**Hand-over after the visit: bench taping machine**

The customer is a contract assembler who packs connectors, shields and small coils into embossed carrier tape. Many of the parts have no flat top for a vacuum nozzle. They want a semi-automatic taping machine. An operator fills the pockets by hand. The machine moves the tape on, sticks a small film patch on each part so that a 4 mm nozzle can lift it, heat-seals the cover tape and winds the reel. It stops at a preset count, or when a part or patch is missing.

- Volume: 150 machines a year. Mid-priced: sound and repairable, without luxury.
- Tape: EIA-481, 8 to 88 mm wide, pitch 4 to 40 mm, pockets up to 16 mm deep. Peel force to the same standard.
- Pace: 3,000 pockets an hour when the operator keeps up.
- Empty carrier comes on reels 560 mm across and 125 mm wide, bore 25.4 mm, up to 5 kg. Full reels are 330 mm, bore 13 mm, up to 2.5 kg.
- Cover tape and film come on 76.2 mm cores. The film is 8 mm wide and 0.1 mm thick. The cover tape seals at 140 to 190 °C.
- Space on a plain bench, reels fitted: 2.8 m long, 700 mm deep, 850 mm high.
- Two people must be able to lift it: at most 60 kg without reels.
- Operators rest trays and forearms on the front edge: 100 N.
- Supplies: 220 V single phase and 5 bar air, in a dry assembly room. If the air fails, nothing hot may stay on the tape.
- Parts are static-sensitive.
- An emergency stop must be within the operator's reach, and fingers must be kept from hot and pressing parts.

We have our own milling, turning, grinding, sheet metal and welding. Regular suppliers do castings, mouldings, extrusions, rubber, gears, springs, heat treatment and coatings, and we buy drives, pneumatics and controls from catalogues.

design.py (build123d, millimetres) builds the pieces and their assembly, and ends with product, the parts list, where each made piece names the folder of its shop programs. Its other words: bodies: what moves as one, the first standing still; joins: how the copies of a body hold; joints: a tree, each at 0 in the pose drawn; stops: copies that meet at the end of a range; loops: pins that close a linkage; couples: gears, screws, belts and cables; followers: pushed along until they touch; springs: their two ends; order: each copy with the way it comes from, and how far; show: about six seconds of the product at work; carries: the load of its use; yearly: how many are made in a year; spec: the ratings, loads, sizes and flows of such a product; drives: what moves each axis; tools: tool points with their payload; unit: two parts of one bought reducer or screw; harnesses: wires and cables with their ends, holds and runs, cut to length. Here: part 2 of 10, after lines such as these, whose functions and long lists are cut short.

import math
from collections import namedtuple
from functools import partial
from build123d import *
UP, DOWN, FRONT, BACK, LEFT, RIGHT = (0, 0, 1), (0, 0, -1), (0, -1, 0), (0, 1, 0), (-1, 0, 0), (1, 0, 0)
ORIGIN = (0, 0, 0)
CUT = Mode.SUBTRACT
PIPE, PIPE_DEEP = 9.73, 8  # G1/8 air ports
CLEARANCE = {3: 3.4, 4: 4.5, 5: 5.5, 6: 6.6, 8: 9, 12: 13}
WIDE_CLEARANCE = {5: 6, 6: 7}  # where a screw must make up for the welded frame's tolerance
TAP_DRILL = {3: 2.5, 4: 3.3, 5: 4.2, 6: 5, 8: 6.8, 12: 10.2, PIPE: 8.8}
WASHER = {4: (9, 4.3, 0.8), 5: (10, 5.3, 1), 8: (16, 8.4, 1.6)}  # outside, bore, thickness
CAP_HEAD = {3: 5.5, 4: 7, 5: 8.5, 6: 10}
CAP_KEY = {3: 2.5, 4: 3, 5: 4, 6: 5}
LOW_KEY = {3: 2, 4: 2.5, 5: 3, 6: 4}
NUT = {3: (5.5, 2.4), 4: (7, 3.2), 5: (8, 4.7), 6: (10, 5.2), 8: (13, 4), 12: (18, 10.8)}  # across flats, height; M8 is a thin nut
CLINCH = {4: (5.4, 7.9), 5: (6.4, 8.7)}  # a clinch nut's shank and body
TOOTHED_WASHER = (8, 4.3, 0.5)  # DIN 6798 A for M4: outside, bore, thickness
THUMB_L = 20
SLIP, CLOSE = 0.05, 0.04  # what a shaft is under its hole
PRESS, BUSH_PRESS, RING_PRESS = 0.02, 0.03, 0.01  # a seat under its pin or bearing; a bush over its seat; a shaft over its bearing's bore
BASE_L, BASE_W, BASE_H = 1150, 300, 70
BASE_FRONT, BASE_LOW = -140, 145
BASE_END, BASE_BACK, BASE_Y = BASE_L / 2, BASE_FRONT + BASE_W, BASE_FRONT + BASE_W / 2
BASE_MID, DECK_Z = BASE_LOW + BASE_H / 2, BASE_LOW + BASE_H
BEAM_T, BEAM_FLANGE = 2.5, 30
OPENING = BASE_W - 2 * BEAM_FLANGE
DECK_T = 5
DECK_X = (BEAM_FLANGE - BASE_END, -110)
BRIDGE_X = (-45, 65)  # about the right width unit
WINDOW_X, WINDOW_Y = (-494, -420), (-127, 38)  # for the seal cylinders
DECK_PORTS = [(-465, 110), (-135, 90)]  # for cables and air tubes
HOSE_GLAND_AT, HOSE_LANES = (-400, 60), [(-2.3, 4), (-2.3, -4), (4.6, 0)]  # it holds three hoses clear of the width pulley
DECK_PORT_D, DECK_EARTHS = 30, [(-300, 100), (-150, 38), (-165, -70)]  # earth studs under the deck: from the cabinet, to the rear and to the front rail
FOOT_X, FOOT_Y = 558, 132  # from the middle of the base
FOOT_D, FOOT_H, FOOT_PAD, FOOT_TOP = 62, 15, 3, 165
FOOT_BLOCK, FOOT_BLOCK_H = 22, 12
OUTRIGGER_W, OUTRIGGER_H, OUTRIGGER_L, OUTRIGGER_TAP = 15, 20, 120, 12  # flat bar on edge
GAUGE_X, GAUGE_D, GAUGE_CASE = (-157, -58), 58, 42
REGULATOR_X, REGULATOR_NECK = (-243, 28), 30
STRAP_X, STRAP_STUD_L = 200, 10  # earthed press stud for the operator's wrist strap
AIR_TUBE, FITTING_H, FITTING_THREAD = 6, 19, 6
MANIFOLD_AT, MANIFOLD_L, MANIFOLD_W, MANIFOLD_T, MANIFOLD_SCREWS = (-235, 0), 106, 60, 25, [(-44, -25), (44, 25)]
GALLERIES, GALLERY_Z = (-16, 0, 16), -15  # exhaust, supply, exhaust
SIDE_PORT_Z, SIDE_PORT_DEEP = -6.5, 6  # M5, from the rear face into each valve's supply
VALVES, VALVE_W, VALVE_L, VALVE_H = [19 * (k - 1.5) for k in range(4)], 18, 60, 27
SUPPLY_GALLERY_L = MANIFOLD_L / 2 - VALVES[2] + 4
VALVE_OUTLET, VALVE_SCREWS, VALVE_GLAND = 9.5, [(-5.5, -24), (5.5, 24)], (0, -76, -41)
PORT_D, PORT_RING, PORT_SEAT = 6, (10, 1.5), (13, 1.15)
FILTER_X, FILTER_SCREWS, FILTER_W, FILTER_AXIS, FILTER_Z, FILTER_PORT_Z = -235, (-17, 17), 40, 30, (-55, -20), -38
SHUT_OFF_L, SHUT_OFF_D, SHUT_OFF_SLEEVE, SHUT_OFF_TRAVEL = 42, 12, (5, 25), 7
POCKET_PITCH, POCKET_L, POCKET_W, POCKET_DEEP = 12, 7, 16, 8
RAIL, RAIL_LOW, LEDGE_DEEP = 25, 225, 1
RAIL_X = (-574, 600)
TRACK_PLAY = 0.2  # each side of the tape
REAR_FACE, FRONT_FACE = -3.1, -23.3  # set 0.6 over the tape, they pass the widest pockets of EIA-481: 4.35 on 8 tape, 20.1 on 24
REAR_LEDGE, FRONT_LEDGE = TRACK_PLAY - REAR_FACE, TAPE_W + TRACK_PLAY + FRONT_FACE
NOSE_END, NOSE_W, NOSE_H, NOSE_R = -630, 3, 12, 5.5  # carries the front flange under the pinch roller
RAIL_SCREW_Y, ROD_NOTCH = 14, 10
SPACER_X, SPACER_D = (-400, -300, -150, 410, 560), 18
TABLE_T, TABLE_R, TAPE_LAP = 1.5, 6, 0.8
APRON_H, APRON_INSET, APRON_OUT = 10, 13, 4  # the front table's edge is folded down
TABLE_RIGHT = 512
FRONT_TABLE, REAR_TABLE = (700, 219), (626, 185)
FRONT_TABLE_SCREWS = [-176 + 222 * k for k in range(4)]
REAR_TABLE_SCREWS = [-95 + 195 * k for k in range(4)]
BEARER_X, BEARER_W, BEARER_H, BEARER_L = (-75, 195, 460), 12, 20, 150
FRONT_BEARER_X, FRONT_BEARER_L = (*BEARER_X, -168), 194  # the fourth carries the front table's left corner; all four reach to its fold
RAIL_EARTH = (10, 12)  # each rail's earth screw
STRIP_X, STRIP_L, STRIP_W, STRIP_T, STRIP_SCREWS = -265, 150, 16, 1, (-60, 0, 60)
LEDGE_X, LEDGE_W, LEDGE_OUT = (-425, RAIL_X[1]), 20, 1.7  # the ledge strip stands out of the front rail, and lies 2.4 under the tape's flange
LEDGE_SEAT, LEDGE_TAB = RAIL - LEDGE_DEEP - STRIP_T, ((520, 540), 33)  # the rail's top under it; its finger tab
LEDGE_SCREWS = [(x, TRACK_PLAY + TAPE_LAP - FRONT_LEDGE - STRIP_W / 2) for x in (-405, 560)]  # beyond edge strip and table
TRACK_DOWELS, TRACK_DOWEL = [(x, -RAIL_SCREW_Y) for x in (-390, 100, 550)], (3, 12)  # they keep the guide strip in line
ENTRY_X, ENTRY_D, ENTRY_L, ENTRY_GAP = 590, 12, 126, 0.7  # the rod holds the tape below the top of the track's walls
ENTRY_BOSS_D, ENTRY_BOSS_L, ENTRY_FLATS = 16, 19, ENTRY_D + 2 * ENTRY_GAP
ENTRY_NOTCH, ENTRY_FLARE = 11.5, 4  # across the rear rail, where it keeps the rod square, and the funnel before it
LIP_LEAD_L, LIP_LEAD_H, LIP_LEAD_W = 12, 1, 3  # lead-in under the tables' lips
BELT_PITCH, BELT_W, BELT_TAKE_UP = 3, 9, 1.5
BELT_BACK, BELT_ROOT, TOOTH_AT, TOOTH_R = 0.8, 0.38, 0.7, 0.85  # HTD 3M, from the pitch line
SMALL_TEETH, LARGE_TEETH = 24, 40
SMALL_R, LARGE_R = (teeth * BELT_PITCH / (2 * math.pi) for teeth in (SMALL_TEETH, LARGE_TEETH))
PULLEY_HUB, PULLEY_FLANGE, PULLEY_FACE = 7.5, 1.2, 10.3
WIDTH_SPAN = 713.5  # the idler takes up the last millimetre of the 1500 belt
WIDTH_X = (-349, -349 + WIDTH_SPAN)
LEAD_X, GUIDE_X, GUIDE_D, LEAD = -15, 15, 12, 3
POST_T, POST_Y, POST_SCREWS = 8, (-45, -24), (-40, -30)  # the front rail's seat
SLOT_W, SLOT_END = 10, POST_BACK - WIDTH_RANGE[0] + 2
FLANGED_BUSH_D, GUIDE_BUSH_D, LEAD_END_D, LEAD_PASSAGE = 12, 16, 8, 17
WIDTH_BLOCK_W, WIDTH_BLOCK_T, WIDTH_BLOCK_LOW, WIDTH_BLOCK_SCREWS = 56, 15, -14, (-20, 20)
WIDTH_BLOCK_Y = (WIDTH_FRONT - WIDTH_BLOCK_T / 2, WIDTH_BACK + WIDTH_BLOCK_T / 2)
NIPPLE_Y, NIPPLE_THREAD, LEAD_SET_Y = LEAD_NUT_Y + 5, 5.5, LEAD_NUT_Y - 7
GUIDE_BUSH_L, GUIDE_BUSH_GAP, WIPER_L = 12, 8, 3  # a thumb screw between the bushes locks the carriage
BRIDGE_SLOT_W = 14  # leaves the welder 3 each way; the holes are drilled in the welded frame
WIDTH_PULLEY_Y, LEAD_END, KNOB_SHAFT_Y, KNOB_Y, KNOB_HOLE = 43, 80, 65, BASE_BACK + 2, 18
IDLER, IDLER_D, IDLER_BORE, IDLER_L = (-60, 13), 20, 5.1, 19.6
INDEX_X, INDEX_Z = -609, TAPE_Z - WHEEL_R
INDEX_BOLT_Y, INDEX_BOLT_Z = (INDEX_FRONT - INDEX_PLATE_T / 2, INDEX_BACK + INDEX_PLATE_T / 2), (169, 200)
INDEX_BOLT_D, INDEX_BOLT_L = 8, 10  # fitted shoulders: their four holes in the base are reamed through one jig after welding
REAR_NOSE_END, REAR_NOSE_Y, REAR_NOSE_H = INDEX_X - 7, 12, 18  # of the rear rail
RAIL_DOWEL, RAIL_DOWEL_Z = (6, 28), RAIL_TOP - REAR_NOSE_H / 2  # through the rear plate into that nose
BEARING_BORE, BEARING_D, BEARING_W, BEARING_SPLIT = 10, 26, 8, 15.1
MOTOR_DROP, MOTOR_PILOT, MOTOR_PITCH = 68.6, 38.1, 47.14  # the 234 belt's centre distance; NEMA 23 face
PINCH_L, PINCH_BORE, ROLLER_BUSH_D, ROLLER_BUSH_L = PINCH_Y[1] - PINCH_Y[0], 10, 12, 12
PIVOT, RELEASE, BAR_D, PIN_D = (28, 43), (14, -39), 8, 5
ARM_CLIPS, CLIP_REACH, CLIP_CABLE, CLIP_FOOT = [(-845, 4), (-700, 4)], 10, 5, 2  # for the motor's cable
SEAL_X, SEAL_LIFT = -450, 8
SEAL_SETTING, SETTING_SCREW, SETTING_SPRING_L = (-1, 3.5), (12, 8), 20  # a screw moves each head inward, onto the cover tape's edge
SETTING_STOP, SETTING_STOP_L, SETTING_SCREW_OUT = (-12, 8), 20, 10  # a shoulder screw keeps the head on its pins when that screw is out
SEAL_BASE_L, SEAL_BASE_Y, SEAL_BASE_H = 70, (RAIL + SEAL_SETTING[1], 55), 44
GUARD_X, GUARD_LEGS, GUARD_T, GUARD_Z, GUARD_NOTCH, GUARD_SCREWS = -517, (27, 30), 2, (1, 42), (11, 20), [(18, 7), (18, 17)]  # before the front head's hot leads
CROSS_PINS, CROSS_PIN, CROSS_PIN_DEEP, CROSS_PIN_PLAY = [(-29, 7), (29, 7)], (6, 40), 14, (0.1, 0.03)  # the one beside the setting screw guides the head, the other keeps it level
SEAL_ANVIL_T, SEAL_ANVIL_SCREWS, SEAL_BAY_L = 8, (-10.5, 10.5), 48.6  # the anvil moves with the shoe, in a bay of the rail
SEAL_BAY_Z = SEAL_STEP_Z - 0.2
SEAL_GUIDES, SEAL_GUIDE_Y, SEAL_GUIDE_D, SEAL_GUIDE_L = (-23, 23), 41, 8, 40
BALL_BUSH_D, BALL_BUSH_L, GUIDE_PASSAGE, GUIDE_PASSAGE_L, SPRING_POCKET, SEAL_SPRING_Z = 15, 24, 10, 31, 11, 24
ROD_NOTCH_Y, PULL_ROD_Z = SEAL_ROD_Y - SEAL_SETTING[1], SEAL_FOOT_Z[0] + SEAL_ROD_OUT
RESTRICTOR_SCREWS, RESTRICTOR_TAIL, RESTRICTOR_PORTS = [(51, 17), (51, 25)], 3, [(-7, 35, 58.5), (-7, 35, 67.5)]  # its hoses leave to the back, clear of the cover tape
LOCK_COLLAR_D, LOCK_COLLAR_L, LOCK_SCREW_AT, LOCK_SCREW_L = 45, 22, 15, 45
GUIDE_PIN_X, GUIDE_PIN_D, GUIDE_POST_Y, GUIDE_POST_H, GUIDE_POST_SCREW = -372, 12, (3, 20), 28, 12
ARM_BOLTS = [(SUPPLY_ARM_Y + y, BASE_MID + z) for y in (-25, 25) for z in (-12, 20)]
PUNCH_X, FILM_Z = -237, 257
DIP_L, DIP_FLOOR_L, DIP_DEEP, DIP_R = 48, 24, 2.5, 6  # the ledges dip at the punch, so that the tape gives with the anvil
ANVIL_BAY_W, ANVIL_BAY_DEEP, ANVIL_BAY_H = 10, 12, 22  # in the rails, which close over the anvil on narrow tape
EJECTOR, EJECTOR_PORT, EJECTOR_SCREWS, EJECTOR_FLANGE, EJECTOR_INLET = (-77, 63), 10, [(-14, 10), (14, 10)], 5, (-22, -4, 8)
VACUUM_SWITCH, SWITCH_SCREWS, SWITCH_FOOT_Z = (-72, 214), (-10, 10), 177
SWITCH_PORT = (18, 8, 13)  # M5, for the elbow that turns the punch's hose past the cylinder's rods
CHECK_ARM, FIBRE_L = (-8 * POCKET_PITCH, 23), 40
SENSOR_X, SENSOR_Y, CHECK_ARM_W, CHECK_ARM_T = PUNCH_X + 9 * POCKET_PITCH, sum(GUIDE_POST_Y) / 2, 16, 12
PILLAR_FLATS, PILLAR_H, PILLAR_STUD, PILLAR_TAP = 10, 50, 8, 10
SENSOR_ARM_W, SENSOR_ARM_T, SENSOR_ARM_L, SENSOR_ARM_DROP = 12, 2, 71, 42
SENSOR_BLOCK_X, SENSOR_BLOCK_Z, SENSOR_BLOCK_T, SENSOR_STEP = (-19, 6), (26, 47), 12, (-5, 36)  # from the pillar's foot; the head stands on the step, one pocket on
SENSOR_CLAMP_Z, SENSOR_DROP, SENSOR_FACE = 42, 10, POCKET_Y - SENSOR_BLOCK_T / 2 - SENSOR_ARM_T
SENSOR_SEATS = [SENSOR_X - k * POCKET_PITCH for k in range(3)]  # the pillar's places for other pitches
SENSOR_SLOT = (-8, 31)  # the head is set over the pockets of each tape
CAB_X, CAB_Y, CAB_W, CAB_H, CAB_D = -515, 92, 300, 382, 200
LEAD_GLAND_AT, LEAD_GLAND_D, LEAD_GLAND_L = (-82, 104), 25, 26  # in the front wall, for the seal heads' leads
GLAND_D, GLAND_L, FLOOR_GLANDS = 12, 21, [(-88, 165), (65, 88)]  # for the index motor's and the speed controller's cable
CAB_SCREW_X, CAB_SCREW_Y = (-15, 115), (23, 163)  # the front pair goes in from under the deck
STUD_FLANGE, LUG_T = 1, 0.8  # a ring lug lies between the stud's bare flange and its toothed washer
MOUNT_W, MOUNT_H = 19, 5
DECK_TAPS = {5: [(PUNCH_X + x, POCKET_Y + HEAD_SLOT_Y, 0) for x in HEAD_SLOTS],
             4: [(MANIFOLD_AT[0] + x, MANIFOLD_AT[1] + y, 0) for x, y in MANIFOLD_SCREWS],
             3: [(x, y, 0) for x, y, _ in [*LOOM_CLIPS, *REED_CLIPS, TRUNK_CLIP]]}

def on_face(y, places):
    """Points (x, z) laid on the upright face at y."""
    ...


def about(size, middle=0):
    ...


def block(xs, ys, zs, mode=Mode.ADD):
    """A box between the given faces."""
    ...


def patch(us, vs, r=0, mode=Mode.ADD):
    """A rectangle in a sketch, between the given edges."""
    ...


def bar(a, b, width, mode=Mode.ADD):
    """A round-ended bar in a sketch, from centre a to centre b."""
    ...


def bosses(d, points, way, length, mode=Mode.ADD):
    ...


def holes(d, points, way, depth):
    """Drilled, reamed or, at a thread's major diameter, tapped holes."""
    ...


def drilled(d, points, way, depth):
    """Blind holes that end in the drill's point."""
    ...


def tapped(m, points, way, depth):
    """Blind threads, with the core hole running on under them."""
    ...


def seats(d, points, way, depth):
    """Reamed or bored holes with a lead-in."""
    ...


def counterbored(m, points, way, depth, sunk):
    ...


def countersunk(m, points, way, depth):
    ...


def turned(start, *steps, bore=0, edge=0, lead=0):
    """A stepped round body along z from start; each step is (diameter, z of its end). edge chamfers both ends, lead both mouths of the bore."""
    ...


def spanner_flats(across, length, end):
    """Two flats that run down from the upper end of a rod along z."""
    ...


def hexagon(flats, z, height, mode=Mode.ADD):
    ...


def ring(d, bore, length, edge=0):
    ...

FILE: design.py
def folded_angle(top, drop, t, xs, y=0, z=0):
    """A sheet between xs that is folded about its outer corner (y, z): one leg runs back by top, the other down by drop."""
    far = top + drop
    with BuildSketch(Plane.YZ.offset(xs[0]), mode=Mode.PRIVATE) as section:
        patch((y, y + far), (z - far, z), 2 * t)
        patch((y + t, y + 2 * far), (z - 2 * far, z - t), t, CUT)
        patch((y, y + top), (z - drop, z), mode=Mode.INTERSECT)
    extrude(section.sketch, xs[1] - xs[0], dir=RIGHT)


def web_edges(wheels, shift):
    """The way of a web over wheels (x, z, radius), shifted to its left; a negative radius is passed clockwise."""
    wheels, edges, last = [(x, z, r - shift) for x, z, r in wheels], [], None
    for (x0, z0, r0), (x1, z1, r1) in zip(wheels, wheels[1:]):
        a = math.atan2(z1 - z0, x1 - x0) - math.asin((r1 - r0) / math.hypot(x1 - x0, z1 - z0))
        start, end = [Vector(x + r * math.sin(a), 0, z - r * math.cos(a)) for x, z, r in ((x0, z0, r0), (x1, z1, r1))]
        if last:
            edges.append(Edge.make_tangent_arc(*last, start))
        edges.append(Edge.make_line(start, end))
        last = (end, end - start)
    return edges


def web_path(wheels, shift=0):
    return Wire(web_edges(wheels, shift))


def web(wheels, shifts, ys):
    """A thin band along web_path, between two shifts and two values of y."""
    one, other = (web_path(wheels, s) for s in shifts)
    section = Face(Wire([*one.edges(), Edge.make_line(one @ 1, other @ 1), *other.edges(), Edge.make_line(other @ 0, one @ 0)]))
    extrude(section.moved(Pos(0, ys[0], 0)), ys[1] - ys[0], dir=BACK)


# ======== Standard parts

def make_cap_screw(m, length):
    with BuildPart() as screw:
        turned(-length, (m, 0), (CAP_HEAD[m], m), edge=m / 10)
        hexagon(CAP_KEY[m], m, -0.55 * m, CUT)
    return screw.part


def make_button_screw(m, length):
    with BuildPart() as screw:
        turned(-length, (m, 0), (1.9 * m, 0.55 * m))
        fillet(screw.edges().sort_by(Axis.Z)[-1], 0.47 * m)
        hexagon(LOW_KEY[m], 0.55 * m, -0.35 * m, CUT)
    return screw.part


def make_countersunk_screw(m, length):
    with BuildPart() as screw:
        turned(-length, (m, 0))
        Cone(m / 2, 1.12 * m, 0.62 * m, align=(Align.CENTER, Align.CENTER, Align.MAX))
        hexagon(LOW_KEY[m], 0, -0.44 * m, CUT)
    return screw.part


def make_set_screw(m, length):
    with BuildPart() as screw:
        turned(-length, (m, 0), edge=m / 10)
        hexagon(m / 2, 0, -m / 2, CUT)
    return screw.part


def make_nut(m):
    with BuildPart() as nut:
        hexagon(NUT[m][0], 0, NUT[m][1])
        Hole(m / 2)
    return nut.part


def make_washer(m):
    return ring(*WASHER[m])


def make_toothed_washer():
    outside, bore, thick = TOOTHED_WASHER
    with BuildPart() as washer:
        turned(0, (outside, thick), bore=bore)
        with PolarLocations(outside / 2, 11):
            Box(2, 0.4, 2 * thick, mode=CUT)
    return washer.part


def make_clinch_nut(m):
    shank, body = CLINCH[m]
    with BuildPart() as nut:
        turned(-0.9, (shank, 0), (body, 2), bore=m)
    return nut.part


def make_weld_stud():
    with BuildPart() as stud:
        turned(0, (9, STUD_FLANGE), (4, 10))
    return stud.part


def make_o_ring(bore, cord):
    with BuildPart() as seal:
        Torus((bore + cord) / 2, cord / 2)
    return seal.part


def make_dowel(d, length):
    return ring(d, 0, length, d / 10)


def make_shoulder_screw(d, length, m):
    thread, head, high = {4: (8, 9, 4), 6: (11, 13, 5.5)}[m]
    with BuildPart() as screw:
        turned(-thread, (m, 0), (d - 0.04, length), (head, length + high), edge=0.4)
        hexagon(d / 2, length + high, -high / 2, CUT)
    return screw.part


def coil(d, wire, length, turns):
    """A coil spring along z, closed and ground flat at both ends."""
    path = Edge.make_helix(length / turns, length, (d - wire) / 2)
    with BuildPart(mode=Mode.PRIVATE) as spring:
        with BuildSketch(Plane(path @ 0, z_dir=path % 0)):
            Circle(wire / 2)
        sweep(path=path, is_frenet=True)
        block(about(2 * d), about(2 * d), (0, length), Mode.INTERSECT)
        for z in (0, length - 0.6 * wire):
            turned(z, (d + 0.1, z + 0.6 * wire), bore=d - 2 * wire - 0.1)
    return spring.part


def make_thumb_screw():
    with BuildPart() as screw:
        turned(-THUMB_L, (4, 0), (8, 6), (16, 9.5), edge=0.4)
    return screw.part


def make_knurled_screw(length, head):
    """An M4 screw with a slim, straight-knurled head."""
    with BuildPart() as screw:
        turned(-length, (4, 0), (8, 4), (10, head), edge=0.4)
        with Locations((0, 0, 4)), PolarLocations(5, 12):
            Box(0.6, 0.8, head, align=(Align.CENTER, Align.CENTER, Align.MIN), mode=CUT)
    return screw.part


def make_lock_screw():
    with BuildPart() as screw:
        turned(0, (6, LOCK_SCREW_L + 8), edge=0.6)
    return screw.part


def make_lock_knob():
    with BuildPart() as knob:
        turned(LOCK_SCREW_L, (13, LOCK_SCREW_L + 4), (25, LOCK_SCREW_L + 14), edge=1)
        with Locations((0, 0, LOCK_SCREW_L + 9)), PolarLocations(14, 8):
            Cylinder(3, 10, mode=CUT)
        holes(6, [(0, 0, LOCK_SCREW_L)], UP, 8)
    return knob.part


def make_inner_ring(bore, split):
    return ring(split, bore, BEARING_W)


def make_outer_ring(d, split):
    return ring(d, split + 0.1, BEARING_W, 0.3)


def make_guide_bush():
    return ring(GUIDE_BUSH_D + BUSH_PRESS, GUIDE_D + 0.04, GUIDE_BUSH_L, 0.4)


def make_wiper():
    """Its lip faces +z."""
    with BuildPart() as wiper:
        turned(-WIPER_L, (GUIDE_BUSH_D + BUSH_PRESS, 0), bore=GUIDE_D, edge=0.2)
        with BuildSketch():
            Circle(GUIDE_BUSH_D / 2 - 0.7)
            Circle(GUIDE_D / 2 + 0.5, mode=CUT)
        extrude(amount=-2, mode=CUT)
    return wiper.part


def make_grease_nipple():
    with BuildPart() as nipple:
        turned(-NIPPLE_THREAD, (6, 0), (5, 6), (6.5, 10.5))
        chamfer(nipple.edges().sort_by(Axis.Z)[-1], 1.5)
        hexagon(7, 0, 3)
        Hole(1)
    return nipple.part


def make_roller_bush():
    return ring(ROLLER_BUSH_D + BUSH_PRESS, BAR_D, ROLLER_BUSH_L, 0.4)


def make_flanged_bush():
    with BuildPart() as bush:
        turned(-6, (FLANGED_BUSH_D + BUSH_PRESS, 0), (16, 2), bore=LEAD_END_D + 0.04, edge=0.4)
    return bush.part


def make_ball_bush():
    with BuildPart() as bush:
        turned(0, (BALL_BUSH_D, 3.25), (14.3, 4.35), (BALL_BUSH_D, 19.65), (14.3, 20.75), (BALL_BUSH_D, BALL_BUSH_L), bore=SEAL_GUIDE_D + 0.04, edge=0.3)
    return bush.part


def pulley(teeth, bore, hub, flange, m):
    """An HTD 3M pulley that stands on its hub; the set screw lies along +y."""
    tips = teeth * BELT_PITCH / math.pi - 2 * BELT_ROOT
    face = PULLEY_HUB + PULLEY_FLANGE
    with BuildPart() as wheel:
        turned(0, (hub, PULLEY_HUB), (flange, face), (tips, face + PULLEY_FACE), (flange, face + PULLEY_FACE + PULLEY_FLANGE), bore=bore)
        with BuildSketch(Plane.XY.offset(face)), PolarLocations(tips / 2, teeth):
            SlotOverall(2.56, 1.9)
        extrude(amount=PULLEY_FACE, mode=CUT)
        holes(m, [(0, 0, PULLEY_HUB / 2)], BACK, hub)
    return wheel.part


def make_small_pulley():
    return pulley(SMALL_TEETH, 8, 16, 26, 4)


def make_large_pulley():
    return pulley(LARGE_TEETH, BEARING_BORE, 28, 42, 5)


def belt(first, second, *idlers):
    """An endless HTD 3M belt round two pulleys (x, z, pitch radius); its back runs over the idlers."""
    back, pitch_line, root = (Wire(web_edges([first, second, *idlers, first, second], shift)[:-1]) for shift in (-BELT_BACK, 0, BELT_ROOT))
    a, b = (Vector(x, 0, z) for x, z, _ in (first, second))
    start, half = (pitch_line.param_at_point(p + (p - q).normalized() * r) for p, q, r in ((a, b, first[2]), (b, a, second[2])))
    run = round(pitch_line.length / BELT_PITCH / 2)
    spots = [(u + (v - u) % 1 * k / run) % 1 for u, v in ((start, half), (half, start)) for k in range(run)]
    teeth = [pitch_line @ u + (pitch_line % u).cross(Vector(BACK)) * TOOTH_AT - Vector(0, BELT_W / 2, 0) for u in spots]
    with BuildPart() as loop:
        extrude(Face(back, [root]), BELT_W / 2, both=True)
        bosses(2 * TOOTH_R, teeth, BACK, BELT_W)
    return loop.part


def make_width_belt():
    return belt((LEAD_X - WIDTH_SPAN, 0, SMALL_R), (LEAD_X, 0, SMALL_R), (*IDLER, -IDLER_D / 2 - BELT_BACK))


def make_index_belt():
    return belt((0, 0, LARGE_R), (0, -MOTOR_DROP, SMALL_R))


def make_air_elbow():
    """M5 push-in elbow; the tube comes in from +x."""
    with BuildPart() as elbow:
        turned(-4, (5, 4), (10.5, 17.25), edge=0.5)
        hexagon(8, 0, 4)
        bosses(10, [(0, 0, 12)], RIGHT, 18.5)
        holes(AIR_TUBE, [(18.5, 0, 12)], LEFT, 15)
        holes(2.5, [(0, 0, -4)], UP, 17.5)
        holes(2, [(0, 0, 12)], RIGHT, 4)
    return elbow.part


def make_throttle_elbow():
    """An elbow with a one-way needle valve: it lets air freely into the cylinder, and meters it out."""
    with BuildPart() as throttle:
        add(make_air_elbow())
        turned(17, (3.5, 23), (7, 27), edge=0.4)
        hexagon(7, 17.25, 2)
    return throttle.part


def make_air_fitting():
    with BuildPart() as fitting:
        turned(-FITTING_THREAD, (PIPE, 0), (11.8, 16.5), (8.5, 17.5), (11.8, FITTING_H), edge=0.5)
        hexagon(13, 0, 5)
        holes(AIR_TUBE, [(0, 0, FITTING_H)], DOWN, 17)
        Hole(4.5 / 2)
    return fitting.part


def make_silencer():
    with BuildPart() as silencer:
        turned(-FITTING_THREAD, (PIPE, 4), (10, 18))
        chamfer(silencer.edges().sort_by(Axis.Z)[-1], 2)
        hexagon(12, 0, 4)
        holes(5, [(0, 0, -FITTING_THREAD)], UP, 21)
    return silencer.part


def make_port_plug():
    with BuildPart() as plug:
        turned(-FITTING_THREAD, (PIPE, 2), edge=0.6)
        hexagon(5, 2, -4, CUT)
    return plug.part


def make_grommet(hole, bore, panel):
    with BuildPart() as grommet:
        turned(-panel - 2, (hole + 2, -panel), (hole, 0), (hole + 5, 2), bore=bore, edge=0.8)
    return grommet.part


def make_cable_gland():
    with BuildPart() as gland:
        turned(-9, (GLAND_D, 7), (15, GLAND_L), edge=0.5)
        fillet(gland.edges().sort_by_distance((0, 7.5, GLAND_L - 0.5))[0], 1)
        hexagon(15, 0, 5)
        hexagon(15.2, 7, 7)
        holes(6, [(0, 0, GLAND_L)], DOWN, 2 * GLAND_L)
    return gland.part


def make_insert_gland(m, length, d, lanes):
    """Its rubber insert grips several lines, each in a hole of its own."""
    with BuildPart() as gland:
        turned(-10, (m, 8), (m + 4, length), edge=0.8)
        hexagon(m + 4, 0, 5)
        hexagon(m + 4.2, 8, length - 16)
        holes(d, [(x, y, length) for x, y in lanes], DOWN, 2 * length)
    return gland.part


def make_tie_mount():
    """The cable lies along x on its bridge."""
    with BuildPart() as mount:
        with BuildSketch():
            RectangleRounded(MOUNT_W, MOUNT_W, 2)
        extrude(amount=1.5)
        block(about(10), about(5), (0, MOUNT_H))
        block(about(6), about(5), (1.5, MOUNT_H - 1.2), CUT)
    return mount.part


def make_panel_nut(m, flats, height):
    with BuildPart() as nut:
        hexagon(flats, 0, height)
        Hole(m / 2)
    return nut.part


def make_cable_clip(d):
    """Its screw stands at the origin; the cable runs along x."""
    with BuildPart() as clip:
        with BuildSketch(Plane.YZ):
            patch((-CLIP_REACH, 5), (0, CLIP_FOOT))
            with Locations((-CLIP_REACH, d / 2 + 1)):
                Circle(d / 2 + 1)
                Circle(d / 2, mode=CUT)
        extrude(amount=5, both=True)
        holes(CLEARANCE[3], [ORIGIN], UP, CLIP_FOOT)
    return clip.part


# ======== Base

def channel(length, wide=BASE_H, flange=BEAM_FLANGE, t=BEAM_T):
    """A folded channel along x, the web's outside on y = 0, the flanges toward +y."""
    with BuildSketch(Plane.YZ, mode=Mode.PRIVATE) as section:
        patch((0, 2 * flange), about(wide), 2 * t)
        patch((t, 2 * flange), about(wide - 2 * t), t, CUT)
        patch((flange, 3 * flange), about(2 * wide), mode=CUT)
    extrude(section.sketch, length / 2, both=True)


def foot_holes():
    holes(CLEARANCE[12], [(x, BASE_W / 2 - FOOT_Y, -BASE_H / 2) for x in (-FOOT_X, FOOT_X)], UP, BEAM_T)


def make_front_beam():
    with BuildPart() as beam:
        channel(BASE_L)
        foot_holes()
        holes(GAUGE_CASE + 0.5, [(x, 0, 0) for x in GAUGE_X], BACK, BEAM_T)
        holes(REGULATOR_NECK + 0.5, [(x, 0, 0) for x in REGULATOR_X], BACK, BEAM_T)
        holes(CLEARANCE[4], [(STRAP_X, 0, 0)], BACK, BEAM_T)
        block(WINDOW_X, (WINDOW_Y[0] - BASE_FRONT, BEAM_FLANGE), (0, BASE_H), CUT)
    return beam.part


def make_rear_beam():
    """Drawn as seen from behind: its x runs against the machine's."""
    with BuildPart() as beam:
        channel(BASE_L)
        foot_holes()
        holes(KNOB_HOLE, [(-WIDTH_X[1] - LEAD_X, 0, 0)], BACK, BEAM_T)  # knob shaft
        holes(CLEARANCE[5], [(x - FILTER_X, 0, 0) for x in FILTER_SCREWS], BACK, BEAM_T)
    return beam.part


def end_beam(bolts, d):
    """The web runs on into the long beams; bolts are (x along the beam, height)."""
    channel(OPENING)
    block(about(BASE_W - 2 * BEAM_T), (0, BEAM_T), about(BASE_H - 5 * BEAM_T))
    holes(d, [(x, 0, z - BASE_MID) for x, z in bolts], BACK, BEAM_T)


def make_left_beam():
    with BuildPart() as beam:
        end_beam([(BASE_Y - y, z) for y in INDEX_BOLT_Y for z in INDEX_BOLT_Z], INDEX_BOLT_D)
    return beam.part


def make_right_beam():
    with BuildPart() as beam:
        end_beam([(y - BASE_Y, z) for y, z in ARM_BOLTS], WIDE_CLEARANCE[6])
        holes(WIDE_CLEARANCE[5], [(REAR_FACE + RAIL_SCREW_Y - BASE_Y, BASE_END - SPACER_X[4], BASE_H / 2)], DOWN, BEAM_T)
    return beam.part


def width_unit_seat(x, slot_w):
    """The carriage's slot and the holes of both blocks, in a plate whose top is z = 0."""
    block(about(slot_w, x), (BASE_FRONT, SLOT_END), (-DECK_T, 0), CUT)
    countersunk(5, [(x + dx, y, 0) for dx in WIDTH_BLOCK_SCREWS for y in WIDTH_BLOCK_Y], DOWN, DECK_T)


def make_deck():
    with BuildPart() as deck:
        with BuildSketch():
            patch(DECK_X, about(OPENING, BASE_Y))
            patch(WINDOW_X, WINDOW_Y, 5, CUT)
            with Locations(*DECK_PORTS):
                Circle(DECK_PORT_D / 2, mode=CUT)
            with Locations(HOSE_GLAND_AT):
                Circle(LEAD_GLAND_D / 2 + 0.25, mode=CUT)
        extrude(amount=-DECK_T)
        width_unit_seat(WIDTH_X[0], SLOT_W)
        holes(WIDE_CLEARANCE[5], [(x, REAR_FACE + RAIL_SCREW_Y, 0) for x in SPACER_X[:3]] + [(CAB_X + x, CAB_Y + CAB_SCREW_Y[0], 0) for x in CAB_SCREW_X], DOWN, DECK_T)
        for m, points in DECK_TAPS.items():
            holes(m, points, DOWN, DECK_T)
    return deck.part


def make_bridge():
    with BuildPart() as bridge:
        block(BRIDGE_X, about(OPENING, BASE_Y), (-DECK_T, 0))
        width_unit_seat(0, BRIDGE_SLOT_W)
        holes(WIDE_CLEARANCE[5], [(SPACER_X[3] - WIDTH_X[1], REAR_FACE + RAIL_SCREW_Y, 0)], DOWN, DECK_T)
    return bridge.part


def make_foot_block():
    with BuildPart() as nut:
        block(about(FOOT_BLOCK), about(FOOT_BLOCK), (0, FOOT_BLOCK_H))
        Hole(12 / 2)
    return nut.part


def make_outrigger():
    with BuildPart() as outrigger:
        block(about(OUTRIGGER_W), (0, OUTRIGGER_L), (-OUTRIGGER_H, 0))
        tapped(5, [(0, CAB_Y + CAB_SCREW_Y[1] - BASE_BACK, 0)], DOWN, OUTRIGGER_TAP)
    return outrigger.part


def make_foot():
    with BuildPart() as foot:
        turned(FOOT_PAD, (FOOT_D, FOOT_H), (12, FOOT_TOP), edge=1)
        fillet(foot.edges().filter_by(GeomType.CIRCLE).group_by(SortBy.RADIUS)[-1].sort_by(Axis.Z)[-1], 3)
        hexagon(14, FOOT_H, 5)
    return foot.part


def make_foot_pad():
    return ring(FOOT_D - 2, 0, FOOT_PAD)


def make_strap_stud():
    """The wrist strap snaps onto it; a spanner holds its flange."""
    with BuildPart() as stud:
        turned(-STRAP_STUD_L, (4, 2), (9, 4), (10, 6), edge=0.4)
        hexagon(13, 0, 2)
    return stud.part


# ======== Air

def make_gauge_case():
    with BuildPart() as case:
        turned(-42, (12, -26), (GAUGE_CASE, 0), (GAUGE_D, 3), (48, 8), edge=1)
        holes(42, [(0, 0, 8)], DOWN, 5)
        holes(4, [(0, 0, -42)], UP, 14)
    return case.part


def make_gauge_dial():
    with BuildPart() as dial:
        turned(3, (42, 4), (2, 5.5))
        with Locations((0, 0, 4)), PolarLocations(17, 11, -45, 270, endpoint=True):
            Box(4, 0.8, 0.6, mode=CUT)
    return dial.part


def make_gauge_pointer():
    with BuildPart() as pointer:
        with BuildSketch(Plane.XY.offset(4.4)):
            Polygon((-8, -1.5), (16, -0.4), (16, 0.4), (-8, 1.5), align=None)
            Circle(2.5)
            Circle(1, mode=CUT)
        extrude(amount=1)
    return pointer.part


def make_gauge_window():
    return ring(42, 0, 1.5)


def make_gauge_clamp():
    return ring(52, GAUGE_CASE, 8, 0.5)


def make_regulator_body():
    with BuildPart() as body:
        block(about(40), about(40), (-BEAM_T - 42, -BEAM_T))
        fillet(body.edges().filter_by(Axis.Z), 5)
        turned(-BEAM_T, (REGULATOR_NECK, 8), (10, 17), (14, 20))
        bosses(11, [(-32, 0, -32)], RIGHT, 64)  # push-in ports
        holes(AIR_TUBE, [(-32, 0, -32)], RIGHT, 64)
        holes(4, [(0, -20, -38)], BACK, 10)  # gauge port
    return body.part


def make_regulator_nut():
    with BuildPart() as nut:
        turned(0, (38, 6), bore=REGULATOR_NECK, edge=0.5)
        with PolarLocations(20, 12):
            Cylinder(2, 12, mode=CUT)
    return nut.part


def make_regulator_knob():
    with BuildPart() as knob:
        turned(8.2, (29, 34), edge=1.5)
        holes(10.1, [(0, 0, 8.2)], UP, 12)
        holes(14.2, [(0, 0, 16.9)], UP, 3.3)
        with Locations((0, 0, 25)), PolarLocations(15, 16):
            Cylinder(1.4, 18, mode=CUT)
    return knob.part

def make_manifold():
    """It hangs under z = 0, and opens to each valve inside O-rings. The exhaust galleries run through; the supply ends at valve 2.

    Side ports 2 and 3 lead it to the regulators, and 0 and 1 bring the set pressures back to the seal valves.
    """
    ports = [(x, y, -MANIFOLD_T) for y in GALLERIES for x in VALVES]
    side_ports = [(x, MANIFOLD_W / 2, SIDE_PORT_Z) for x in VALVES]
    with BuildPart() as manifold:
        block(about(MANIFOLD_L), about(MANIFOLD_W), (-MANIFOLD_T, 0))
        holes(TAP_DRILL[PIPE], [(-MANIFOLD_L / 2, y, GALLERY_Z) for y in GALLERIES[::2]], RIGHT, MANIFOLD_L)
        drilled(TAP_DRILL[PIPE], [(MANIFOLD_L / 2, 0, GALLERY_Z)], LEFT, SUPPLY_GALLERY_L)
        for end, ys in ((-1, GALLERIES[::2]), (1, GALLERIES)):
            holes(PIPE, [(end * MANIFOLD_L / 2, y, GALLERY_Z) for y in ys], (-end, 0, 0), PIPE_DEEP)
        holes(PORT_D, ports, UP, MANIFOLD_T + GALLERY_Z)
        drilled(PORT_D, [(x, 0, -MANIFOLD_T) for x in VALVES], UP, MANIFOLD_T + SIDE_PORT_Z + 2.5)
        holes(TAP_DRILL[5], side_ports, FRONT, MANIFOLD_W / 2)
        holes(5, side_ports, FRONT, SIDE_PORT_DEEP)
        holes(PORT_SEAT[0], ports, UP, PORT_SEAT[1])
        tapped(3, [(x + dx, y, -MANIFOLD_T) for x in VALVES for dx, y in VALVE_SCREWS], UP, 9)
        holes(CLEARANCE[4], [(x, y, 0) for x, y in MANIFOLD_SCREWS], DOWN, MANIFOLD_T)
    return manifold.part


def make_valve_body():
    """A 5/2 spool valve under z = 0. At rest it feeds its rear outlet, which lifts the shoes and the punch, and vents the front one."""
    inlets, outlets = [(0, y, 0) for y in GALLERIES], [(0, y, -VALVE_H) for y in (-VALVE_OUTLET, VALVE_OUTLET)]
    with BuildPart() as body:
        block(about(VALVE_W), about(VALVE_L), (-VALVE_H, 0))
        block(about(VALVE_W - 1), (0, VALVE_L / 2 + 5), (0.5 - VALVE_H, -0.5))  # spring cover
        fillet(body.edges().filter_by(Axis.Y), 1)
        for ports, way in ((inlets, DOWN), (outlets, UP)):
            holes(PIPE, ports, way, PIPE_DEEP)
            holes(5, ports, way, VALVE_H / 2 + 2.5)
        holes(4, [(0, y, -VALVE_H / 2) for y in GALLERIES[:2]], BACK, VALVE_OUTLET)
        holes(3.3, [(x, y, 0) for x, y in VALVE_SCREWS], DOWN, VALVE_H)
    return body.part


def make_valve_coil():
    """Pilot with its hand button, coil and plug."""
    with BuildPart() as solenoid:
        block(about(VALVE_W - 1), (-42, -VALVE_L / 2), (0.5 - VALVE_H, -0.5))
        block(about(VALVE_W - 0.4), (-68, -42), (1 - VALVE_H, 0))
        block(about(VALVE_W - 2), (-67, -43), (-52, 1 - VALVE_H))
        chamfer(solenoid.edges().group_by(Axis.Z)[0], 1)
        bosses(5, [(0, -36, 0.5 - VALVE_H)], DOWN, 2)
        bosses(12, [(0, -68, -13)], FRONT, 4)
        bosses(13, [VALVE_GLAND], BACK, 9)
        holes(4, [VALVE_GLAND], BACK, 9)
        holes(5, [(0, -55, -52)], UP, 1.5)
    return solenoid.part


def make_filter_bracket():
    """Like the filter regulator's other pieces, it stands round the bowl's axis."""
    top = FILTER_Z[1]
    with BuildPart() as bracket:
        block(about(50), (-FILTER_AXIS, 2 - FILTER_AXIS), (top, 10))
        block(about(50), (-FILTER_AXIS, 20), (top, top + 2))
        holes(28.5, [(0, 0, top)], UP, 2)
        holes(CLEARANCE[5], [(x, -FILTER_AXIS, 0) for x in FILTER_SCREWS], BACK, 2)
    return bracket.part


def make_filter_body():
    top = FILTER_Z[1]
    with BuildPart() as body:
        block(about(FILTER_W), about(FILTER_W), FILTER_Z)
        fillet(body.edges().filter_by(Axis.Z), 5)
        turned(top, (28, top + 2), (36, top + 8), (28, top + 10))  # neck and ring nut
        for side in (-1, 1):
            holes(PIPE, [(side * FILTER_W / 2, 0, FILTER_PORT_Z)], (-side, 0, 0), PIPE_DEEP)
        holes(5, [(-FILTER_W / 2, 0, FILTER_PORT_Z)], RIGHT, FILTER_W)
        bosses(10, [(0, FILTER_W / 2, FILTER_PORT_Z)], BACK, 3)
    return body.part


def make_filter_knob():
    with BuildPart() as knob:
        turned(FILTER_Z[1] + 10, (24, 20), edge=1.5)
        with Locations((0, 0, 10)), PolarLocations(12.5, 12):
            Cylinder(1.4, 20, mode=CUT)
    return knob.part


def make_filter_bowl():
    top = FILTER_Z[0]
    with BuildPart() as bowl:
        turned(top - 45, (34, top))
        fillet(bowl.edges().sort_by(Axis.Z)[0], 10)
        offset(amount=-2.5, openings=bowl.faces().sort_by(Axis.Z)[-1])
        turned(top - 55, (6, top - 50), (11, top - 44))  # drain cock
    return bowl.part


def make_filter_element():
    top = FILTER_Z[0]
    with BuildPart() as element:
        turned(top - 22, (25, top - 20), (16, top))
        holes(11, [(0, 0, top)], DOWN, 20)
    return element.part


def make_filter_gauge():
    with BuildPart() as gauge:
        turned(0, (28, 12), edge=1)
        holes(24, [(0, 0, 12)], DOWN, 2)
        with Locations((0, 0, 10)):
            with PolarLocations(10, 11, -45, 270, endpoint=True):
                Box(2.5, 0.6, 0.6, mode=CUT)
            block(about(1), (-3, 8), (0, 1))
    return gauge.part


def make_shut_off_body():
    with BuildPart() as body:
        turned(-FITTING_THREAD, (PIPE, 0), (SHUT_OFF_D, SHUT_OFF_L), bore=5)
        hexagon(14, 0, SHUT_OFF_SLEEVE[0])
        hexagon(14, SHUT_OFF_L, SHUT_OFF_SLEEVE[1] + SHUT_OFF_TRAVEL - SHUT_OFF_L)
        holes(PIPE, [(0, 0, SHUT_OFF_L)], DOWN, PIPE_DEEP)
    return body.part


def make_shut_off_sleeve():
    """Pushed toward the inlet, it shuts the supply and vents the machine."""
    with BuildPart() as sleeve:
        turned(SHUT_OFF_SLEEVE[0], (21, SHUT_OFF_SLEEVE[1]), bore=SHUT_OFF_D + SLIP, edge=1)
    return sleeve.part


def make_restrictor():
    """In-line flow control that meters the air out while the front shoe lifts; its side lies on x = 0, places are the seal head's."""
    with BuildPart() as valve:
        block((-14, 0), (35, SEAL_BASE_Y[1]), (54, 72))
        fillet(valve.edges().filter_by(Axis.X), 1)
        block((-RESTRICTOR_TAIL, 0), (47, SEAL_BASE_Y[1]), (13, 56))
        bosses(11, [(-7, 49, 54)], DOWN, 18)  # the check valve
        bosses(8, [(-9, SEAL_BASE_Y[1], 62)], BACK, 3)
        bosses(21, [(-9, SEAL_BASE_Y[1] + 3, 62)], BACK, 8)
        holes(AIR_TUBE, RESTRICTOR_PORTS, BACK, 10)
        holes(2, [Vector(RESTRICTOR_PORTS[0]) + (0, 8, 0)], UP, 9)
        holes(CLEARANCE[3], [(0, y, z) for y, z in RESTRICTOR_SCREWS], LEFT, 14)
    return valve.part


def make_ejector():
    """Air comes in from the left and leaves through the silencer below; the vacuum port is in its back."""
    x, y, z = EJECTOR_INLET
    with BuildPart() as ejector:
        with BuildSketch():
            patch(about(38), (3, 17), 2)
        extrude(amount=EJECTOR_FLANGE)
        with BuildSketch():
            patch(about(18), (-13, 17), 2)
        extrude(amount=2 * z)
        block(about(12), (4, 13), (2 * z - 0.6, 2 * z), CUT)
        bosses(9, [EJECTOR_INLET], RIGHT, 38)  # its far end is the nozzle's plug
        bosses(12, [(x + 2, y, z)], RIGHT, 12)
        bosses(10, [(0, -13, z)], FRONT, 18)
        bosses(14, [(0, -15 - 6.5 * k, z) for k in range(3)], FRONT, 3)
        holes(CLEARANCE[3], [(*place, 0) for place in EJECTOR_SCREWS], UP, EJECTOR_FLANGE)
        holes(AIR_TUBE, [EJECTOR_INLET], RIGHT, 14)
        holes(3, [EJECTOR_INLET], RIGHT, -x)
        holes(5, [(0, 0, z)], FRONT, 31)
        holes(AIR_TUBE, [ORIGIN], UP, 12)
    return ejector.part


def make_vacuum_switch():
    with BuildPart() as switch:
        block(about(36), about(34), (0, 26))
        fillet(switch.edges().filter_by(Axis.Z), 2)
        block(about(24), about(16), (25, 26), CUT)
        holes(3, [(x, 0, 0) for x in SWITCH_SCREWS], UP, 6)
        holes(5, [SWITCH_PORT], LEFT, 22)
        holes(AIR_TUBE, [(0, 12, 0)], UP, 17)
    return switch.part


def make_vacuum_display():
    with BuildPart() as display:
        block(about(24), about(16), (25, 26))
    return display.part


# ======== Track and tables

def dip_outline():
    """The corners (x, z) of the ledges' dip at the punch; its ramps run on above the ledge, and the middle two are those of its floor."""
    (left, right), level = about(2 * DIP_L - DIP_FLOOR_L, PUNCH_X), RAIL - LEDGE_DEEP
    return [(left, 2 * RAIL), (left, level + DIP_DEEP), *[(x, level - DIP_DEEP) for x in about(DIP_FLOOR_L, PUNCH_X)], (right, level + DIP_DEEP), (right, 2 * RAIL)]


def funnel_outline():
    """The corners (x, y) of the track's mouth in the rear rail, which run on past the rail's end."""
    start = ENTRY_X + ENTRY_NOTCH / 2
    end = 2 * RAIL_X[1] - start
    return [(start, -RAIL), (start, REAR_LEDGE), (end, REAR_LEDGE + 2 * ENTRY_FLARE), (end, -RAIL)]


def rail(side, ledge, table_screws, top=RAIL):
    """What both rails have; side is the way that is outward, top the face that the screws of table and edge strip enter."""
    block(RAIL_X, (0, side * RAIL), (0, RAIL))
    block(RAIL_X, (0, side * ledge), (RAIL - LEDGE_DEEP, RAIL), CUT)  # tape track, EIA-481
    tapped(4, [(x, side * RAIL_SCREW_Y, top) for x in table_screws], DOWN, 10)
    tapped(3, [(STRIP_X + x, side * (ledge - TRACK_PLAY - TAPE_LAP + STRIP_W / 2), top) for x in STRIP_SCREWS], DOWN, 8)
    counterbored(6, [(x, 0, RAIL - BEARER_H / 2) for x in (BEARER_X if side > 0 else FRONT_BEARER_X)], (0, side, 0), RAIL, 7)
    block(about(SEAL_BAY_L, SEAL_X), (0, side * RAIL), (SEAL_BAY_Z, RAIL), CUT)
    for m, (x, z) in ((5, SETTING_SCREW), (4, SETTING_STOP)):
        tapped(m, [(SEAL_X + side * x, side * RAIL, z)], (0, -side, 0), 3 * m)
    seats(CROSS_PIN[0] - PRESS, [(SEAL_X + x, side * RAIL, z) for x, z in CROSS_PINS], (0, -side, 0), CROSS_PIN_DEEP)
    holes(ROD_NOTCH, [(SEAL_X, side * ROD_NOTCH_Y, 0)], UP, RAIL)  # notch for the pull rod
    block(about(ROD_NOTCH, SEAL_X), (side * ROD_NOTCH_Y, side * RAIL), (0, RAIL), CUT)
    bay = side * (ANVIL_BAY_DEEP - ANVIL_BAY_W / 2)
    holes(ANVIL_BAY_W, [(PUNCH_X, bay, 0)], UP, ANVIL_BAY_H)
    block(about(ANVIL_BAY_W, PUNCH_X), (0, bay), (0, ANVIL_BAY_H), CUT)
    with BuildSketch(Plane.XZ, mode=Mode.PRIVATE) as dip:
        Polygon(*dip_outline(), align=None)
        fillet(dip.vertices().group_by(Axis.Y)[0], DIP_R)
    extrude(dip.sketch, ledge, dir=(0, side, 0), mode=CUT)
    tapped(4, on_face(side * RAIL, [RAIL_EARTH]), (0, -side, 0), 10)


def make_rear_rail():
    """Its nose is dowelled to the rear index plate right over the pin wheel's axis, so that ledge and rim lie level."""
    with BuildPart() as piece:
        rail(1, REAR_LEDGE, REAR_TABLE_SCREWS)
        block(about(ENTRY_NOTCH, ENTRY_X), (0, RAIL), (RAIL - LEDGE_DEEP, RAIL), CUT)
        tapped(4, [(ENTRY_X, RAIL_SCREW_Y, RAIL - LEDGE_DEEP)], DOWN, 10)
        with BuildSketch(Plane.XY.offset(RAIL)):
            Polygon(*funnel_outline(), align=None)
        extrude(amount=LEDGE_DEEP, dir=DOWN, mode=CUT)
        with BuildSketch(Plane.XY.offset(RAIL)) as nose:
            patch((REAR_NOSE_END, RAIL_X[0]), (REAR_NOSE_Y, RAIL))
            patch((RAIL_X[0], RAIL_X[0] + NOSE_R), (REAR_LEDGE, RAIL))
            fillet(nose.vertices().sort_by_distance((RAIL_X[0], REAR_NOSE_Y))[0], NOSE_R)
        extrude(amount=-REAR_NOSE_H)
        seats(RAIL_DOWEL[0] + PRESS, [(INDEX_X, RAIL, RAIL_DOWEL_Z - RAIL_LOW)], FRONT, RAIL - REAR_NOSE_Y)
        tapped(5, [(x, RAIL_SCREW_Y, 0) for x in SPACER_X], UP, 14)
        tapped(4, [(x, sum(GUIDE_POST_Y) / 2 - REAR_FACE, RAIL) for x in (GUIDE_PIN_X + GUIDE_POST_SCREW, *SENSOR_SEATS)], DOWN, 10)
    return piece.part


def make_front_rail():
    with BuildPart() as piece:
        rail(-1, FRONT_LEDGE, FRONT_TABLE_SCREWS, LEDGE_SEAT)
        block((SEAL_X, RAIL_X[1]), (0, -RAIL), (LEDGE_SEAT, RAIL), CUT)  # for the ledge strip and the guide strip
        tapped(3, [(x, y, LEDGE_SEAT) for x, y in LEDGE_SCREWS], DOWN, 8)
        tapped(3, [(GUARD_X + x, -RAIL, z) for x, z in GUARD_SCREWS], BACK, 8)
        seats(TRACK_DOWEL[0] - PRESS, [(x, y, LEDGE_SEAT) for x, y in TRACK_DOWELS], DOWN, TRACK_DOWEL[1] - RAIL + LEDGE_SEAT)
        with BuildSketch(Plane.XY.offset(RAIL - LEDGE_DEEP)) as nose:
            patch((NOSE_END, RAIL_X[0]), (0, -NOSE_W))
            patch((RAIL_X[0], RAIL_X[0] + NOSE_R), (0, -RAIL))
            fillet(nose.vertices().sort_by_distance((RAIL_X[0], -NOSE_W))[0], NOSE_R)
        extrude(amount=-NOSE_H)
        counterbored(4, [(x, y - FRONT_FACE, RAIL) for x in WIDTH_X for y in POST_SCREWS], DOWN, RAIL, 10)
    return piece.part


def strip_screws():
    """Place and thread of each screw that passes the ledge strip and the guide strip."""
    return [*[((x, -RAIL_SCREW_Y), 4) for x in FRONT_TABLE_SCREWS], *[((STRIP_X + x, LEDGE_SCREWS[0][1]), 3) for x in STRIP_SCREWS], *[(place, 3) for place in LEDGE_SCREWS]]


def make_ledge_strip():
    """It carries the tape's front flange. For wider pockets it is pulled along by its tab, and the slanted slots draw it back, parallel, as far as the rail's face."""
    (left, right), (tab, reach) = about(DIP_L, PUNCH_X), LEDGE_TAB
    with BuildPart() as strip:
        with BuildSketch() as outline:
            patch(LEDGE_X, (LEDGE_OUT, -LEDGE_W))
            chamfer(outline.vertices().sort_by_distance((LEDGE_X[1], LEDGE_OUT))[0], LEDGE_OUT)  # leads the pockets in
            patch(tab, (0, -reach), 3)
            Polygon((left - LIP_LEAD_L, LEDGE_OUT), (left, -FRONT_LEDGE), (right, -FRONT_LEDGE), (right + LIP_LEAD_L, LEDGE_OUT), align=None, mode=CUT)  # the tape gives at the punch
            for (x, y), m in strip_screws() + [(place, TRACK_DOWEL[0]) for place in TRACK_DOWELS]:
                bar((x, y), (x - LEDGE_OUT, y + LEDGE_OUT), CLEARANCE[m], CUT)
        extrude(amount=STRIP_T)
    return strip.part


def make_guide_strip():
    """The front wall of the EIA-481 tape track; it ends in a funnel at the entry rod."""
    end = ENTRY_X - ENTRY_D / 2
    with BuildPart() as strip:
        with BuildSketch():
            Polygon((LEDGE_X[0], -LEDGE_W), (end, -LEDGE_W), (end, -FRONT_LEDGE - ENTRY_FLARE), (end - LIP_LEAD_L, -FRONT_LEDGE), (LEDGE_X[0], -FRONT_LEDGE), align=None)
            for x, y in TRACK_DOWELS:
                bar((x - 1, y), (x + 1, y), TRACK_DOWEL[0] + 0.1, CUT)
        extrude(amount=LEDGE_DEEP)
        for place, m in strip_screws():
            holes(CLEARANCE[m], [(*place, 0)], UP, LEDGE_DEEP)
    return strip.part


def make_rail_spacer():
    return ring(SPACER_D, CLEARANCE[5], RAIL_LOW - DECK_Z, 0.5)


def bearer(length):
    with BuildPart() as piece:
        block(about(BEARER_W), (0, length), (-BEARER_H, 0))
        tapped(6, [(0, 0, -BEARER_H / 2)], BACK, 15)
    return piece.part


def make_front_bearer():
    return bearer(FRONT_BEARER_L)


def make_rear_bearer():
    return bearer(BEARER_L)


def lip_outline():
    """The corners (x, z) of what is cut from under a table's lip, where the tape comes in."""
    start, end = about(2 * LIP_LEAD_L, TABLE_RIGHT)
    return [(start, -RAIL), (start, 0), (end, 2 * LIP_LEAD_H), (end, -RAIL)]


def table(size, side, ledge, screws, apron=False):
    """A polished sheet that lies on its rail and the bearers; y = 0 is the rail's inner face."""
    left, edge = TABLE_RIGHT - size[0], ledge - TRACK_PLAY - TAPE_LAP
    with BuildPart() as plate:
        with BuildSketch():
            patch((left, TABLE_RIGHT), (side * edge, side * (edge + size[1])), TABLE_R)
            with Locations(*[(x, side * RAIL_SCREW_Y) for x in screws]):
                Circle(CLEARANCE[4] / 2, mode=CUT)
        extrude(amount=TABLE_T)
        if apron:
            folded_angle(APRON_OUT, APRON_H, TABLE_T, (left + APRON_INSET, TABLE_RIGHT - APRON_INSET), -edge - size[1] - APRON_OUT, TABLE_T)
        with BuildSketch(Plane.XZ.offset(-side * edge)):
            Polygon(*lip_outline(), align=None)
        extrude(amount=LIP_LEAD_W, both=True, mode=CUT)
    return plate.part


def make_front_table():
    return table(FRONT_TABLE, -1, FRONT_LEDGE, FRONT_TABLE_SCREWS, apron=True)


def make_rear_table():
    return table(REAR_TABLE, 1, REAR_LEDGE, REAR_TABLE_SCREWS)


def make_edge_strip():
    with BuildPart() as strip:
        with BuildSketch():
            RectangleRounded(STRIP_L, STRIP_W, 2)
        extrude(amount=STRIP_T)
        holes(CLEARANCE[3], [(x, 0, 0) for x in STRIP_SCREWS], UP, STRIP_T)
    return strip.part


def make_entry_rod():
    """It reaches over the track from the rear rail's outer face, and one flat of its boss beds in that rail's notch."""
    with BuildPart() as rod:
        turned(0, (ENTRY_BOSS_D, ENTRY_BOSS_L), (ENTRY_D, ENTRY_L), edge=1)
        spanner_flats(ENTRY_FLATS, ENTRY_BOSS_L, ENTRY_BOSS_L)
        holes(CLEARANCE[4], [(0, -ENTRY_FLATS / 2, RAIL - RAIL_SCREW_Y)], BACK, ENTRY_FLATS)
    return rod.part


def make_sensor_pillar():
    with BuildPart() as pillar:
        turned(-PILLAR_STUD, (4, 0), (PILLAR_FLATS - 1, PILLAR_H), edge=0.4)
        hexagon(PILLAR_FLATS, 0, PILLAR_H)
        holes(4, [(0, 0, PILLAR_H)], DOWN, PILLAR_TAP)
    return pillar.part


def make_sensor_arm():
    """It slides across the track on top of the pillar, and the block slides up and down behind its hanging leg."""
    with BuildPart() as arm:
        folded_angle(SENSOR_ARM_L, SENSOR_ARM_DROP, SENSOR_ARM_T, about(SENSOR_ARM_W), SENSOR_FACE, PILLAR_H + SENSOR_ARM_T)
        fillet(arm.edges().filter_by(Axis.Y).group_by(Axis.Z)[0] + arm.edges().filter_by(Axis.Z).group_by(Axis.Y)[-1], 3)
        with BuildSketch(Plane.XY.offset(PILLAR_H)):
            bar(*[(0, SENSOR_Y + y) for y in SENSOR_SLOT], CLEARANCE[4])
        extrude(amount=SENSOR_ARM_T, mode=CUT)
        with BuildSketch(Plane.XZ.offset(-SENSOR_FACE)):
            bar((0, SENSOR_CLAMP_Z - SENSOR_DROP), (0, SENSOR_CLAMP_Z), CLEARANCE[4])
        extrude(amount=-SENSOR_ARM_T, mode=CUT)
    return arm.part


def make_sensor_block():
    (left, right), (low, top), (x, z) = SENSOR_BLOCK_X, SENSOR_BLOCK_Z, SENSOR_STEP
    with BuildPart() as holder:
        with BuildSketch(Plane.XZ):
            Polygon((left, low), (right, low), (right, top), (x, top), (x, z), (left, z), align=None)
        extrude(amount=SENSOR_BLOCK_T / 2, both=True)
        holes(6, [(-POCKET_PITCH, 0, low)], UP, z - low)
        holes(4, [(0, -SENSOR_BLOCK_T / 2, SENSOR_CLAMP_Z)], BACK, SENSOR_BLOCK_T)
    return holder.part


def make_fibre_head():
    """M6 reflective fibre head; its lock nut seats on z = 0."""
    with BuildPart() as head:
        turned(-FIBRE_L / 2, (6, 8), (4, FIBRE_L / 2), edge=0.4)
        hexagon(10, 0, 3)
    return head.part
